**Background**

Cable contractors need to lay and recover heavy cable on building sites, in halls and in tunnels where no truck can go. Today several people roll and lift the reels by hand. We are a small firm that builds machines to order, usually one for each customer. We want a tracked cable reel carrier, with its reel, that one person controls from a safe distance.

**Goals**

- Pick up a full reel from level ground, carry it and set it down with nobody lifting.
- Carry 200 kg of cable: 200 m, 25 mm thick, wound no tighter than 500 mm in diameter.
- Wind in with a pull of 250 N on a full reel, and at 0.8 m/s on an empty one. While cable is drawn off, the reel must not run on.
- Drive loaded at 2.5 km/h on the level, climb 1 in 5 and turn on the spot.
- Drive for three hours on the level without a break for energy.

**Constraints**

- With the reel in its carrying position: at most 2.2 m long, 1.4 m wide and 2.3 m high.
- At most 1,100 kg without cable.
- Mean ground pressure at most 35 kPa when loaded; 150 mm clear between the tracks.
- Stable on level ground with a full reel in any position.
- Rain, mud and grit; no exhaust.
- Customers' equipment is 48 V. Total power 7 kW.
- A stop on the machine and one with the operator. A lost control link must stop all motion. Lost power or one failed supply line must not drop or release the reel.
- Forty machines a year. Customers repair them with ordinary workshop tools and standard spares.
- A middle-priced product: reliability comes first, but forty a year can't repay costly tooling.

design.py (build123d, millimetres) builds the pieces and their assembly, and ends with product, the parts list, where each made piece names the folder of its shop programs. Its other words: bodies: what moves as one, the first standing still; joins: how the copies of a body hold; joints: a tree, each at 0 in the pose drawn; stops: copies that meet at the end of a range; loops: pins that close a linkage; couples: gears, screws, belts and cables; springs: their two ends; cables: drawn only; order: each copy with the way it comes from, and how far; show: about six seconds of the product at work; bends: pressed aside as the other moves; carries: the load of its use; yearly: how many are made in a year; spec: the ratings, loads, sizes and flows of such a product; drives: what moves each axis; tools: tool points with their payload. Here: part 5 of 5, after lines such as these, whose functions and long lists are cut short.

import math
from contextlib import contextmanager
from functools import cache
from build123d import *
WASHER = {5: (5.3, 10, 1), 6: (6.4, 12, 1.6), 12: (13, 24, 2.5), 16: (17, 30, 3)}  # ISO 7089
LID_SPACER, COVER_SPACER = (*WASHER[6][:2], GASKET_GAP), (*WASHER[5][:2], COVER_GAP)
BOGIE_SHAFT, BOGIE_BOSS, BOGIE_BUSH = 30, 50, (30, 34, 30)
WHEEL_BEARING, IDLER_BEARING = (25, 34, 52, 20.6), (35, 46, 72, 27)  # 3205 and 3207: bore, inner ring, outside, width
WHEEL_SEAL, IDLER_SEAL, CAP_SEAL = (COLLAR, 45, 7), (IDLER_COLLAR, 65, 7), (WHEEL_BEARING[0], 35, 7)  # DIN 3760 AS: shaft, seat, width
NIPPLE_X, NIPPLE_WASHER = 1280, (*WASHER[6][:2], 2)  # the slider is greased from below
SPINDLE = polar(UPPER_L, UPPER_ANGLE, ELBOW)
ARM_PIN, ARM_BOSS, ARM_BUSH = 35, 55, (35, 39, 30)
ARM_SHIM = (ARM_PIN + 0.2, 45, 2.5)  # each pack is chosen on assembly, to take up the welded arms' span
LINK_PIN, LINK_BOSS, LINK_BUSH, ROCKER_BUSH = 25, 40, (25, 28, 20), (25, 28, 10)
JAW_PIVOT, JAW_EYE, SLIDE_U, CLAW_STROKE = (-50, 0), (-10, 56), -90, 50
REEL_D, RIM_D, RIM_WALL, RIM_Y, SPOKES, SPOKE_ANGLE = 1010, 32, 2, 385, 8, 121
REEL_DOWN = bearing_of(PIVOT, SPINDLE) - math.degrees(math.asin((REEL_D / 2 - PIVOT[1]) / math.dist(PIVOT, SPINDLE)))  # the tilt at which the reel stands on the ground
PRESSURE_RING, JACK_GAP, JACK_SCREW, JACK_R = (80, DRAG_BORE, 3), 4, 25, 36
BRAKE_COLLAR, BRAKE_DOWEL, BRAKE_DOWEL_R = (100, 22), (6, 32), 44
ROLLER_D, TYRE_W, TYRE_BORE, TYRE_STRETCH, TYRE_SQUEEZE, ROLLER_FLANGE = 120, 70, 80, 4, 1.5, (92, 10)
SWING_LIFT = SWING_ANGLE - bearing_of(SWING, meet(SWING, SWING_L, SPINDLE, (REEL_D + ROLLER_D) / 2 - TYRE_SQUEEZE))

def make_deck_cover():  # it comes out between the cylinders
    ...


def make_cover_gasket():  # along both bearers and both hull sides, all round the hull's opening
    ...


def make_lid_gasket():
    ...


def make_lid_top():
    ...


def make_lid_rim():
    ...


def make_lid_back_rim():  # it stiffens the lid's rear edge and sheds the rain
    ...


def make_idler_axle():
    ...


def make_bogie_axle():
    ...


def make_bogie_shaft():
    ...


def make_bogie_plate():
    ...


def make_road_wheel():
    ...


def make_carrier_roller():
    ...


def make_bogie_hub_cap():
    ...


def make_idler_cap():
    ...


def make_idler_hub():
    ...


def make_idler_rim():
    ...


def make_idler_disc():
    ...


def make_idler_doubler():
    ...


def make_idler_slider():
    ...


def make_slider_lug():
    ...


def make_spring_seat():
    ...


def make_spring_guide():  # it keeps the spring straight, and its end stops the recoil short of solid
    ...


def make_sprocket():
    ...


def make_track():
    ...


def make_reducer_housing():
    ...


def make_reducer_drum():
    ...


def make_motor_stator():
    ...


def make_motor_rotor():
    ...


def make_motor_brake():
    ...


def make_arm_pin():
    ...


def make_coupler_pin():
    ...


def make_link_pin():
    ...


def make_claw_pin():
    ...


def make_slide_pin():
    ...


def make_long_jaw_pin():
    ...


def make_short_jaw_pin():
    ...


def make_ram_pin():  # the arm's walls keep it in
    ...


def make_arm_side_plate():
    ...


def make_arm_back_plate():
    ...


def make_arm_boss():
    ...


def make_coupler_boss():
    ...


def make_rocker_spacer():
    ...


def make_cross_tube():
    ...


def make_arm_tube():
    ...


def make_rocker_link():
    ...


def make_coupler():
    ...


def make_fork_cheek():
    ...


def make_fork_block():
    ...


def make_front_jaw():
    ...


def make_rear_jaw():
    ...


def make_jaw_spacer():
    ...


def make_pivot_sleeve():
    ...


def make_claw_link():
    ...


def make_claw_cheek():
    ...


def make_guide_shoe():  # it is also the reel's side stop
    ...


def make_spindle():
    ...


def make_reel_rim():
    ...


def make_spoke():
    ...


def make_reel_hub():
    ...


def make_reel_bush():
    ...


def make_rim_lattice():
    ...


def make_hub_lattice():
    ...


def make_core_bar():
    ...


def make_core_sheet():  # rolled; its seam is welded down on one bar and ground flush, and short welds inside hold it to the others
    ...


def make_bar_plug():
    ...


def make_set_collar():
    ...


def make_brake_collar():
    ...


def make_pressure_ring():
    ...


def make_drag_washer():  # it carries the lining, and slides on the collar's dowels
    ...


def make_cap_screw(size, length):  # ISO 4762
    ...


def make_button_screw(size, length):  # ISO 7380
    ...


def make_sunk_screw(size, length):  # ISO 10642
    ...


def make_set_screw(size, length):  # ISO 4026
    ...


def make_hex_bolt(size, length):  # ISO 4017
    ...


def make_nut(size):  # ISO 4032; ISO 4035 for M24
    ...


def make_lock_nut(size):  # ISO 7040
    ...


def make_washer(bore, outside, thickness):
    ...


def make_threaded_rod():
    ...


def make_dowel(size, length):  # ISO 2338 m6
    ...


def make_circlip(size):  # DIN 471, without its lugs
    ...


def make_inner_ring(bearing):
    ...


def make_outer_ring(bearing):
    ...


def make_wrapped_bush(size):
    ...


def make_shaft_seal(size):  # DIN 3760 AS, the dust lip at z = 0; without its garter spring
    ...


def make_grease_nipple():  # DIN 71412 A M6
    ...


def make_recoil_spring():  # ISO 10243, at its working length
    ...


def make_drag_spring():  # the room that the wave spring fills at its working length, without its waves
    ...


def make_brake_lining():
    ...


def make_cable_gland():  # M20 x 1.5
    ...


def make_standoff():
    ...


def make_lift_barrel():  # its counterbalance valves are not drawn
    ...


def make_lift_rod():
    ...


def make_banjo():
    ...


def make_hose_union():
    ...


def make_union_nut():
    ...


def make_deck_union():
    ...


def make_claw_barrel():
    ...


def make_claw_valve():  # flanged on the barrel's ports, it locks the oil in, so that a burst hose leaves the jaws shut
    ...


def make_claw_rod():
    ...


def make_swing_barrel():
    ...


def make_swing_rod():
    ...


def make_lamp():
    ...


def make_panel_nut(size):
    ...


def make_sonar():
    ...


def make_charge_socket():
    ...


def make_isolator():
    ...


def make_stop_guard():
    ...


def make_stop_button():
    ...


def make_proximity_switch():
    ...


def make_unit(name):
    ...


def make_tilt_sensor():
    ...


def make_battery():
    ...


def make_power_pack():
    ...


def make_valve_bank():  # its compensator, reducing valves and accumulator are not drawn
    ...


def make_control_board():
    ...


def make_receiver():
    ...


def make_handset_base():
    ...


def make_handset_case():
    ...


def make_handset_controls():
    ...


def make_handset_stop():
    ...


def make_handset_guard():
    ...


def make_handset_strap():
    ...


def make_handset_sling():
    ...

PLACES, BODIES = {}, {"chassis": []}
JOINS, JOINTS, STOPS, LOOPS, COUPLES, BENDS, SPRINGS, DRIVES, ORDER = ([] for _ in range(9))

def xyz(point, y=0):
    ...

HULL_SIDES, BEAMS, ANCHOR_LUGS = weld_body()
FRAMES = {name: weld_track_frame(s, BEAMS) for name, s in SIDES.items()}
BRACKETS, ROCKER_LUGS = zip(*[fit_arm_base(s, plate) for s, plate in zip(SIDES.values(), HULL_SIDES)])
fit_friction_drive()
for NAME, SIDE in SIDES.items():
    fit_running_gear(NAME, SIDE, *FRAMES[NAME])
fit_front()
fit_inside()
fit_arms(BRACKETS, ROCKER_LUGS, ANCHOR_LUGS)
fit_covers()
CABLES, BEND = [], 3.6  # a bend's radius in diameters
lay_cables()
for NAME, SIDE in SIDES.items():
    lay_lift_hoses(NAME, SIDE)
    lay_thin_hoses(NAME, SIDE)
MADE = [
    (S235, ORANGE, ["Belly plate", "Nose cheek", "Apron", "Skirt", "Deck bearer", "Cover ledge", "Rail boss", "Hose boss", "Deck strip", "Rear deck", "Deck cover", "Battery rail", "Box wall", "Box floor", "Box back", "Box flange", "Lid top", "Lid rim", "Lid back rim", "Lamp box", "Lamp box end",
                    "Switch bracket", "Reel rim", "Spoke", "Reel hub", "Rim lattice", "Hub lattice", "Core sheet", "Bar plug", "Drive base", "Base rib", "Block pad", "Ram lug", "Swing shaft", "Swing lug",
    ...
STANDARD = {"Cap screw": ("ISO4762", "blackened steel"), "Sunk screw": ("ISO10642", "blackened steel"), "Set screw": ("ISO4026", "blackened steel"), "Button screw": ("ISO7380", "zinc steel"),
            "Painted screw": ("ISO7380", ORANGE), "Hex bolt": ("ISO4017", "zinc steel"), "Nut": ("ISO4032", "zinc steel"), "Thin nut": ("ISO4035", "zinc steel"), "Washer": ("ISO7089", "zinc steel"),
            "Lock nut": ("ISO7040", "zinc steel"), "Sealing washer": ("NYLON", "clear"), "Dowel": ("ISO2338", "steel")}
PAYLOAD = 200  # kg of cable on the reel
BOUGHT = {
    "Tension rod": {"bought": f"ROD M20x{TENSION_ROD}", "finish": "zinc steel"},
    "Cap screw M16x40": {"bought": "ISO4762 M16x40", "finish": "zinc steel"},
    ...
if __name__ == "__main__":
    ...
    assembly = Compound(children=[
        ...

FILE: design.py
        *[at * make_washer(*WASHER[12]) for at in PLACES["Washer M12"]],  # Washer M12
        *[at * make_hex_bolt(12, 35) for at in PLACES["Hex bolt M12x35"]],  # Hex bolt M12x35
        PLACES["Swing barrel"][0] * make_swing_barrel(),  # Swing barrel-1
        PLACES["Swing rod"][0] * make_swing_rod(),  # Swing rod-1
        *[at * make_short_jaw_pin() for at in PLACES["Short jaw pin"]],  # Short jaw pin
        *[at * make_circlip(12) for at in PLACES["Circlip 12"]],  # Circlip 12
        *[at * make_cable_gland() for at in PLACES["Cable gland"]],  # Cable gland
        *[at * make_panel_nut(20) for at in PLACES["Panel nut M20"]],  # Panel nut M20
        *[at * make_deck_union() for at in PLACES["Deck union"]],  # Deck union
        *[at * make_threaded_rod() for at in PLACES["Tension rod"]],  # Tension rod
        *[at * make_lock_nut(20) for at in PLACES["Lock nut M20"]],  # Lock nut M20
        *[at * make_nut(20) for at in PLACES["Nut M20"]],  # Nut M20
        *[at * make_spring_seat() for at in PLACES["Spring seat"]],  # Spring seat
        *[at * make_spring_guide() for at in PLACES["Spring guide"]],  # Spring guide
        *[at * make_recoil_spring() for at in PLACES["Recoil spring"]],  # Recoil spring
        *[at * make_idler_slider() for at in PLACES["Idler slider"]],  # Idler slider
        *[at * make_slider_lug() for at in PLACES["Slider lug"]],  # Slider lug
        *[at * make_idler_axle() for at in PLACES["Idler axle"]],  # Idler axle
        *[at * make_washer(*NIPPLE_WASHER) for at in PLACES["Nipple washer"]],  # Nipple washer
        *[at * make_grease_nipple() for at in PLACES["Grease nipple"]],  # Grease nipple
        *[at * make_idler_hub() for at in PLACES["Idler hub"]],  # Idler hub
        *[at * make_idler_disc() for at in PLACES["Idler disc"]],  # Idler disc
        *[at * make_idler_doubler() for at in PLACES["Idler doubler"]],  # Idler doubler
        *[at * make_idler_rim() for at in PLACES["Idler rim"]],  # Idler rim
        *[at * make_shaft_seal(IDLER_SEAL) for at in PLACES["Idler seal"]],  # Idler seal
        *[at * make_outer_ring(IDLER_BEARING) for at in PLACES["Idler bearing outer"]],  # Idler bearing outer
        *[at * make_inner_ring(IDLER_BEARING) for at in PLACES["Idler bearing inner"]],  # Idler bearing inner
        *[at * make_circlip(35) for at in PLACES["Circlip 35"]],  # Circlip 35
        *[at * make_idler_cap() for at in PLACES["Idler cap"]],  # Idler cap
        *[at * make_road_wheel() for at in PLACES["Road wheel"]],  # Road wheel
        *[at * make_carrier_roller() for at in PLACES["Carrier roller"]],  # Carrier roller
        *[at * make_wrapped_bush(BOGIE_BUSH) for at in PLACES["Bogie bush"]],  # Bogie bush
        *[at * make_bogie_shaft() for at in PLACES["Bogie shaft"]],  # Bogie shaft
        *[at * make_bogie_axle() for at in PLACES["Bogie axle"]],  # Bogie axle
        *[at * make_bogie_hub_cap() for at in PLACES["Bogie hub cap"]],  # Bogie hub cap
        *[at * make_shaft_seal(CAP_SEAL) for at in PLACES["Cap seal"]],  # Cap seal
        *[at * make_bogie_plate() for at in PLACES["Bogie plate"]],  # Bogie plate
        *[at * make_washer(*WASHER[16]) for at in PLACES["Washer M16"]],  # Washer M16
        *[at * make_cap_screw(16, 40) for at in PLACES["Cap screw M16x40"]],  # Cap screw M16x40
        *[at * make_sunk_screw(12, 30) for at in PLACES["Sunk screw M12x30"]],  # Sunk screw M12x30
        *[at * make_motor_stator() for at in PLACES["Motor stator"]],  # Motor stator
        *[at * make_motor_brake() for at in PLACES["Motor brake"]],  # Motor brake
        *[at * make_reducer_housing() for at in PLACES["Reducer housing"]],  # Reducer housing
        *[at * make_motor_rotor() for at in PLACES["Motor rotor"]],  # Motor rotor
        *[at * make_reducer_drum() for at in PLACES["Reducer drum"]],  # Reducer drum
        *[at * make_hex_bolt(10, 30) for at in PLACES["Hex bolt M10x30"]],  # Hex bolt M10x30
        *[at * make_sprocket() for at in PLACES["Sprocket"]],  # Sprocket
        *[at * make_cap_screw(10, 35) for at in PLACES["Cap screw M10x35"]],  # Cap screw M10x35
        *[at * make_track() for at in PLACES["Track"]],  # Track
        *[at * make_lamp() for at in PLACES["Lamp"]],  # Lamp
        *[at * make_button_screw(4, 10) for at in PLACES["Painted screw M4x10"]],  # Painted screw M4x10
        *[at * make_hose_union() for at in PLACES["Hose union"]],  # Hose union
        *[at * make_union_nut() for at in PLACES["Union nut"]],  # Union nut
        PLACES["Stop guard"][0] * make_stop_guard(),  # Stop guard-1
        PLACES["Stop button"][0] * make_stop_button(),  # Stop button-1
        PLACES["Panel nut M22"][0] * make_panel_nut(22),  # Panel nut M22-1
        PLACES["Charge socket"][0] * make_charge_socket(),  # Charge socket-1
        PLACES["Panel nut M50"][0] * make_panel_nut(50),  # Panel nut M50-1
        PLACES["Isolator"][0] * make_isolator(),  # Isolator-1
        PLACES["Panel nut M32"][0] * make_panel_nut(32),  # Panel nut M32-1
        *[at * make_sonar() for at in PLACES["Sonar"]],  # Sonar
        *[at * make_panel_nut(30) for at in PLACES["Panel nut M30"]],  # Panel nut M30
        PLACES["Battery"][0] * make_battery(),  # Battery-1
        *[at * make_cap_screw(10, 20) for at in PLACES["Cap screw M10x20"]],  # Cap screw M10x20
        *[at * make_unit("Track controller") for at in PLACES["Track controller"]],  # Track controller
        *[at * make_button_screw(5, 10) for at in PLACES["Button screw M5x10"]],  # Button screw M5x10
        PLACES["Roller controller"][0] * make_unit("Roller controller"),  # Roller controller-1
        PLACES["Converter"][0] * make_unit("Converter"),  # Converter-1
        PLACES["Bus block"][0] * make_unit("Bus block"),  # Bus block-1
        PLACES["Main fuse"][0] * make_unit("Main fuse"),  # Main fuse-1
        PLACES["Control fuse"][0] * make_unit("Control fuse"),  # Control fuse-1
        PLACES["Contactor"][0] * make_unit("Contactor"),  # Contactor-1
        PLACES["Power pack"][0] * make_power_pack(),  # Power pack-1
        *[at * make_button_screw(6, 12) for at in PLACES["Button screw M6x12"]],  # Button screw M6x12
        PLACES["Valve bank"][0] * make_valve_bank(),  # Valve bank-1
        *[at * make_standoff() for at in PLACES["Standoff"]],  # Standoff
        PLACES["Control board"][0] * make_control_board(),  # Control board-1
        *[at * make_cap_screw(3, 6) for at in PLACES["Cap screw M3x6"]],  # Cap screw M3x6
        *[at * make_rocker_spacer() for at in PLACES["Rocker spacer"]],  # Rocker spacer
        *[at * make_rocker_link() for at in PLACES["Rocker link"]],  # Rocker link
        *[at * make_wrapped_bush(ROCKER_BUSH) for at in PLACES["Rocker bush"]],  # Rocker bush
        *[at * make_link_pin() for at in PLACES["Link pin"]],  # Link pin
        *[at * make_lift_barrel() for at in PLACES["Lift barrel"]],  # Lift barrel
        *[at * make_lift_rod() for at in PLACES["Lift rod"]],  # Lift rod
        *[at * make_nut(24) for at in PLACES["Thin nut M24"]],  # Thin nut M24
        *[at * make_fork_block() for at in PLACES["Fork block"]],  # Fork block
        *[at * make_fork_cheek() for at in PLACES["Fork cheek"]],  # Fork cheek
        *[at * make_set_screw(8, 16) for at in PLACES["Set screw M8x16"]],  # Set screw M8x16
        *[at * make_banjo() for at in PLACES["Banjo"]],  # Banjo
        *[at * make_arm_back_plate() for at in PLACES["Arm back plate"]],  # Arm back plate
        *[at * make_arm_side_plate() for at in PLACES["Arm side plate"]],  # Arm side plate
        *[at * make_coupler_boss() for at in PLACES["Coupler boss"]],  # Coupler boss
        *[at * make_arm_boss() for at in PLACES["Arm boss"]],  # Arm boss
        *[at * make_arm_tube() for at in PLACES["Arm tube"]],  # Arm tube
        PLACES["Cross tube"][0] * make_cross_tube(),  # Cross tube-1
        *[at * make_wrapped_bush(ARM_BUSH) for at in PLACES["Arm bush"]],  # Arm bush
        *[at * make_claw_barrel() for at in PLACES["Claw barrel"]],  # Claw barrel
        *[at * make_claw_rod() for at in PLACES["Claw rod"]],  # Claw rod
        *[at * make_claw_valve() for at in PLACES["Claw valve"]],  # Claw valve
        *[at * make_ram_pin() for at in PLACES["Ram pin"]],  # Ram pin
        *[at * make_claw_cheek() for at in PLACES["Claw cheek"]],  # Claw cheek
        *[at * make_button_screw(6, 16) for at in PLACES["Painted screw M6x16"]],  # Painted screw M6x16
        *[at * make_guide_shoe() for at in PLACES["Guide shoe"]],  # Guide shoe
        *[at * make_sunk_screw(6, 25) for at in PLACES["Sunk screw M6x25"]],  # Sunk screw M6x25
        PLACES["Tilt sensor"][0] * make_tilt_sensor(),  # Tilt sensor-1
        *[at * make_coupler() for at in PLACES["Coupler"]],  # Coupler
        *[at * make_wrapped_bush(LINK_BUSH) for at in PLACES["Link bush"]],  # Link bush
        *[at * make_coupler_pin() for at in PLACES["Coupler pin"]],  # Coupler pin
        *[at * make_washer(*ARM_SHIM) for at in PLACES["Arm shim"]],  # Arm shim
        *[at * make_arm_pin() for at in PLACES["Arm pin"]],  # Arm pin
        *[at * make_proximity_switch() for at in PLACES["Proximity switch"]],  # Proximity switch
        *[at * make_reel_rim() for at in PLACES["Reel rim"]],  # Reel rim
        *[at * make_spoke() for at in PLACES["Spoke"]],  # Spoke
        *[at * make_reel_hub() for at in PLACES["Reel hub"]],  # Reel hub
        *[at * make_reel_bush() for at in PLACES["Reel bush"]],  # Reel bush
        PLACES["Core sheet"][0] * make_core_sheet(),  # Core sheet-1
        *[at * make_core_bar() for at in PLACES["Core bar"]],  # Core bar
        *[at * make_bar_plug() for at in PLACES["Bar plug"]],  # Bar plug
        *[at * make_button_screw(10, 20) for at in PLACES["Painted screw M10x20"]],  # Painted screw M10x20
        *[at * make_rim_lattice() for at in PLACES["Rim lattice"]],  # Rim lattice
        *[at * make_hub_lattice() for at in PLACES["Hub lattice"]],  # Hub lattice
        PLACES["Set collar"][0] * make_set_collar(),  # Set collar-1
        PLACES["Brake collar"][0] * make_brake_collar(),  # Brake collar-1
        *[at * make_dowel(*BRAKE_DOWEL) for at in PLACES["Dowel 6x32"]],  # Dowel 6x32
        *[at * make_set_screw(6, JACK_SCREW) for at in PLACES["Set screw M6x25"]],  # Set screw M6x25
        PLACES["Pressure ring"][0] * make_pressure_ring(),  # Pressure ring-1
        PLACES["Spindle"][0] * make_spindle(),  # Spindle-1
        PLACES["Drag washer"][0] * make_drag_washer(),  # Drag washer-1
        PLACES["Drag spring"][0] * make_drag_spring(),  # Drag spring-1
        PLACES["Brake lining"][0] * make_brake_lining(),  # Brake lining-1
        PLACES["Set screw M8x10"][0] * make_set_screw(8, 10),  # Set screw M8x10-1
        *[at * make_rear_jaw() for at in PLACES["Rear jaw"]],  # Rear jaw
        *[at * make_claw_link() for at in PLACES["Claw link"]],  # Claw link
        *[at * make_jaw_spacer() for at in PLACES["Jaw spacer"]],  # Jaw spacer
        *[at * make_front_jaw() for at in PLACES["Front jaw"]],  # Front jaw
        *[at * make_long_jaw_pin() for at in PLACES["Long jaw pin"]],  # Long jaw pin
        *[at * make_pivot_sleeve() for at in PLACES["Pivot sleeve"]],  # Pivot sleeve
        *[at * make_claw_pin() for at in PLACES["Claw pin"]],  # Claw pin
        *[at * make_slide_pin() for at in PLACES["Slide pin"]],  # Slide pin
        *[at * make_circlip(16) for at in PLACES["Circlip 16"]],  # Circlip 16
        PLACES["Cover gasket"][0] * make_cover_gasket(),  # Cover gasket-1
        *[at * make_washer(*COVER_SPACER) for at in PLACES["Cover spacer"]],  # Cover spacer
        PLACES["Deck cover"][0] * make_deck_cover(),  # Deck cover-1
        *[at * make_button_screw(5, 8) for at in PLACES["Painted screw M5x8"]],  # Painted screw M5x8
        *[at * make_button_screw(5, 12) for at in PLACES["Painted screw M5x12"]],  # Painted screw M5x12
        PLACES["Lid gasket"][0] * make_lid_gasket(),  # Lid gasket-1
        *[at * make_washer(*LID_SPACER) for at in PLACES["Lid spacer"]],  # Lid spacer
        PLACES["Lid top"][0] * make_lid_top(),  # Lid top-1
        PLACES["Lid rim"][0] * make_lid_rim(),  # Lid rim-1
        PLACES["Lid back rim"][0] * make_lid_back_rim(),  # Lid back rim-1
        PLACES["Receiver"][0] * make_receiver(),  # Receiver-1
        *[at * make_button_screw(5, 12) for at in PLACES["Button screw M5x12"]],  # Button screw M5x12
        *[at * make_washer(*WASHER[6]) for at in PLACES["Sealing washer M6"]],  # Sealing washer M6
        PLACES["Handset base"][0] * make_handset_base(),  # Handset base-1
        PLACES["Handset case"][0] * make_handset_case(),  # Handset case-1
        PLACES["Handset controls"][0] * make_handset_controls(),  # Handset controls-1
        PLACES["Handset stop"][0] * make_handset_stop(),  # Handset stop-1
        *[at * make_handset_guard() for at in PLACES["Handset guard"]],  # Handset guard
        PLACES["Handset strap"][0] * make_handset_strap(),  # Handset strap-1
        PLACES["Handset sling"][0] * make_handset_sling(),  # Handset sling-1
    ])

product = {
    "name": "Tracked cable reel carrier",
    "yearly": 40,
    "pieces": {
        **{name: {"folder": name.lower().replace(" ", "_"), "material": material, "finish": finish} for material, finish, names in MADE for name in names},
        **{name: {"bought": f"{STANDARD[kind][0]} {size}", "finish": STANDARD[kind][1]} for name in PLACES for kind, _, size in [name.rpartition(" ")] if kind in STANDARD},
        **BOUGHT,
    },
    "bodies": BODIES,
    "joins": JOINS,
    "joints": JOINTS,
    "stops": STOPS,
    "loops": LOOPS,
    "couples": COUPLES,
    "bends": BENDS,
    "springs": SPRINGS,
    "drives": DRIVES,  # the brake of a cylinder is its pilot check or counterbalance valve
    "tools": [{"on": "Spindle-1", "at": xyz(SPINDLE), "payload_kg": PAYLOAD}],
    # Rail 48 V, 160 A: battery (150 Ah) > main fuse > isolator > contactor > bus block, on 25 mm2 cable; the charging socket goes to the battery's own charging port.
    #   bus block (80 A fuses) > each track controller (49 A rated, 10 mm2) > its wheel motor (120 A peak, motor cable) and Hall sensors (hall cable)
    #   bus block (30 A fuse) > roller controller (4 mm2) > gear motor (motor cable) and its Hall sensors (hall cable);  bus block (80 A fuse) > power pack (65 A, 10 mm2)
    # Rail 24 V, 15 A: tap ahead of the contactor > control fuse > converter > control board (10 A fuse, 9 A with every output on).
    #   The stop has two channels, each through one contact of the stop button and one stop relay of the receiver: one switches the plus of relay K1, the other the minus of K2.
    #   K1 and K2 have force-guided contacts and lie in series. They supply the outputs for the contactor's coil (0.5 A), both track brakes (0.8 A each), the roller's brake (0.4 A),
    #   the pump's start relay (0.5 A) and six valve coils (0.8 A each), so a stop cuts the 48 V bus, sets the brakes and shuts the valves.
    #   The processor reads both relays' break contacts and the contactor's mirror contact, and switches nothing on after a stop in which one of them stuck.
    #   The coil that opens the claws is fed through K3, which only the "arms lowered" switch pulls in; the arms rise only while both claws' switches report them shut.
    #   Ahead of K1: four lamps (0.2 A each, one plug for each side) and, behind a 1 A fuse, the receiver, the stop loops, two ultrasonic sensors, the tilt sensor and four position switches.
    # Rail 5 V, 0.5 A: regulator on the control board > processor and CAN, which links the receiver, the battery, the tilt sensor and the three motor controllers; two TVS arrays guard it at the plugs.
    # The board's plugs are keyed by series and pin count (JST): NV for the supply, VH behind the stop relays, XA for the lamps and for CAN alone or with the tilt sensor's feed,
    #   XH for the stop, the receiver and the switches, PH for the right claw's switch, which the left one feeds.
    # Oil: power pack > valve bank > both lift cylinders (12 MPa, proportional valve, DN6 hose), both claw cylinders (5 MPa, DN4 hose, check valves on the barrels) and the swing cylinder (2 MPa, DN4 hose).
    "cables": CABLES,
    "order": ORDER,
    "show": [
        {"move": {"left track": -180, "right track": -180}, "seconds": 1},
        {"move": {"tilt": REEL_DOWN}, "seconds": 1.5},
        {"move": {"left claw": CLAW_STROKE, "right claw": CLAW_STROKE}, "seconds": 0.5},
        {"move": {"left claw": 0, "right claw": 0}, "seconds": 0.5},
        {"move": {"tilt": 0}, "seconds": 1.5},
        {"move": {"swing": SWING_LIFT}, "seconds": 0.7},
        {"move": {"reel": 120, "roller": -120 * REEL_D / ROLLER_D}, "seconds": 1, "steady": True},
    ],
    "carries": [{"on": ["Spindle-1"], "newtons": PAYLOAD * 9.81}],
    "spec": {"grams": 823000, "size": [2000, 1200, 2050], "volts": 48, "watts": 7000},
}
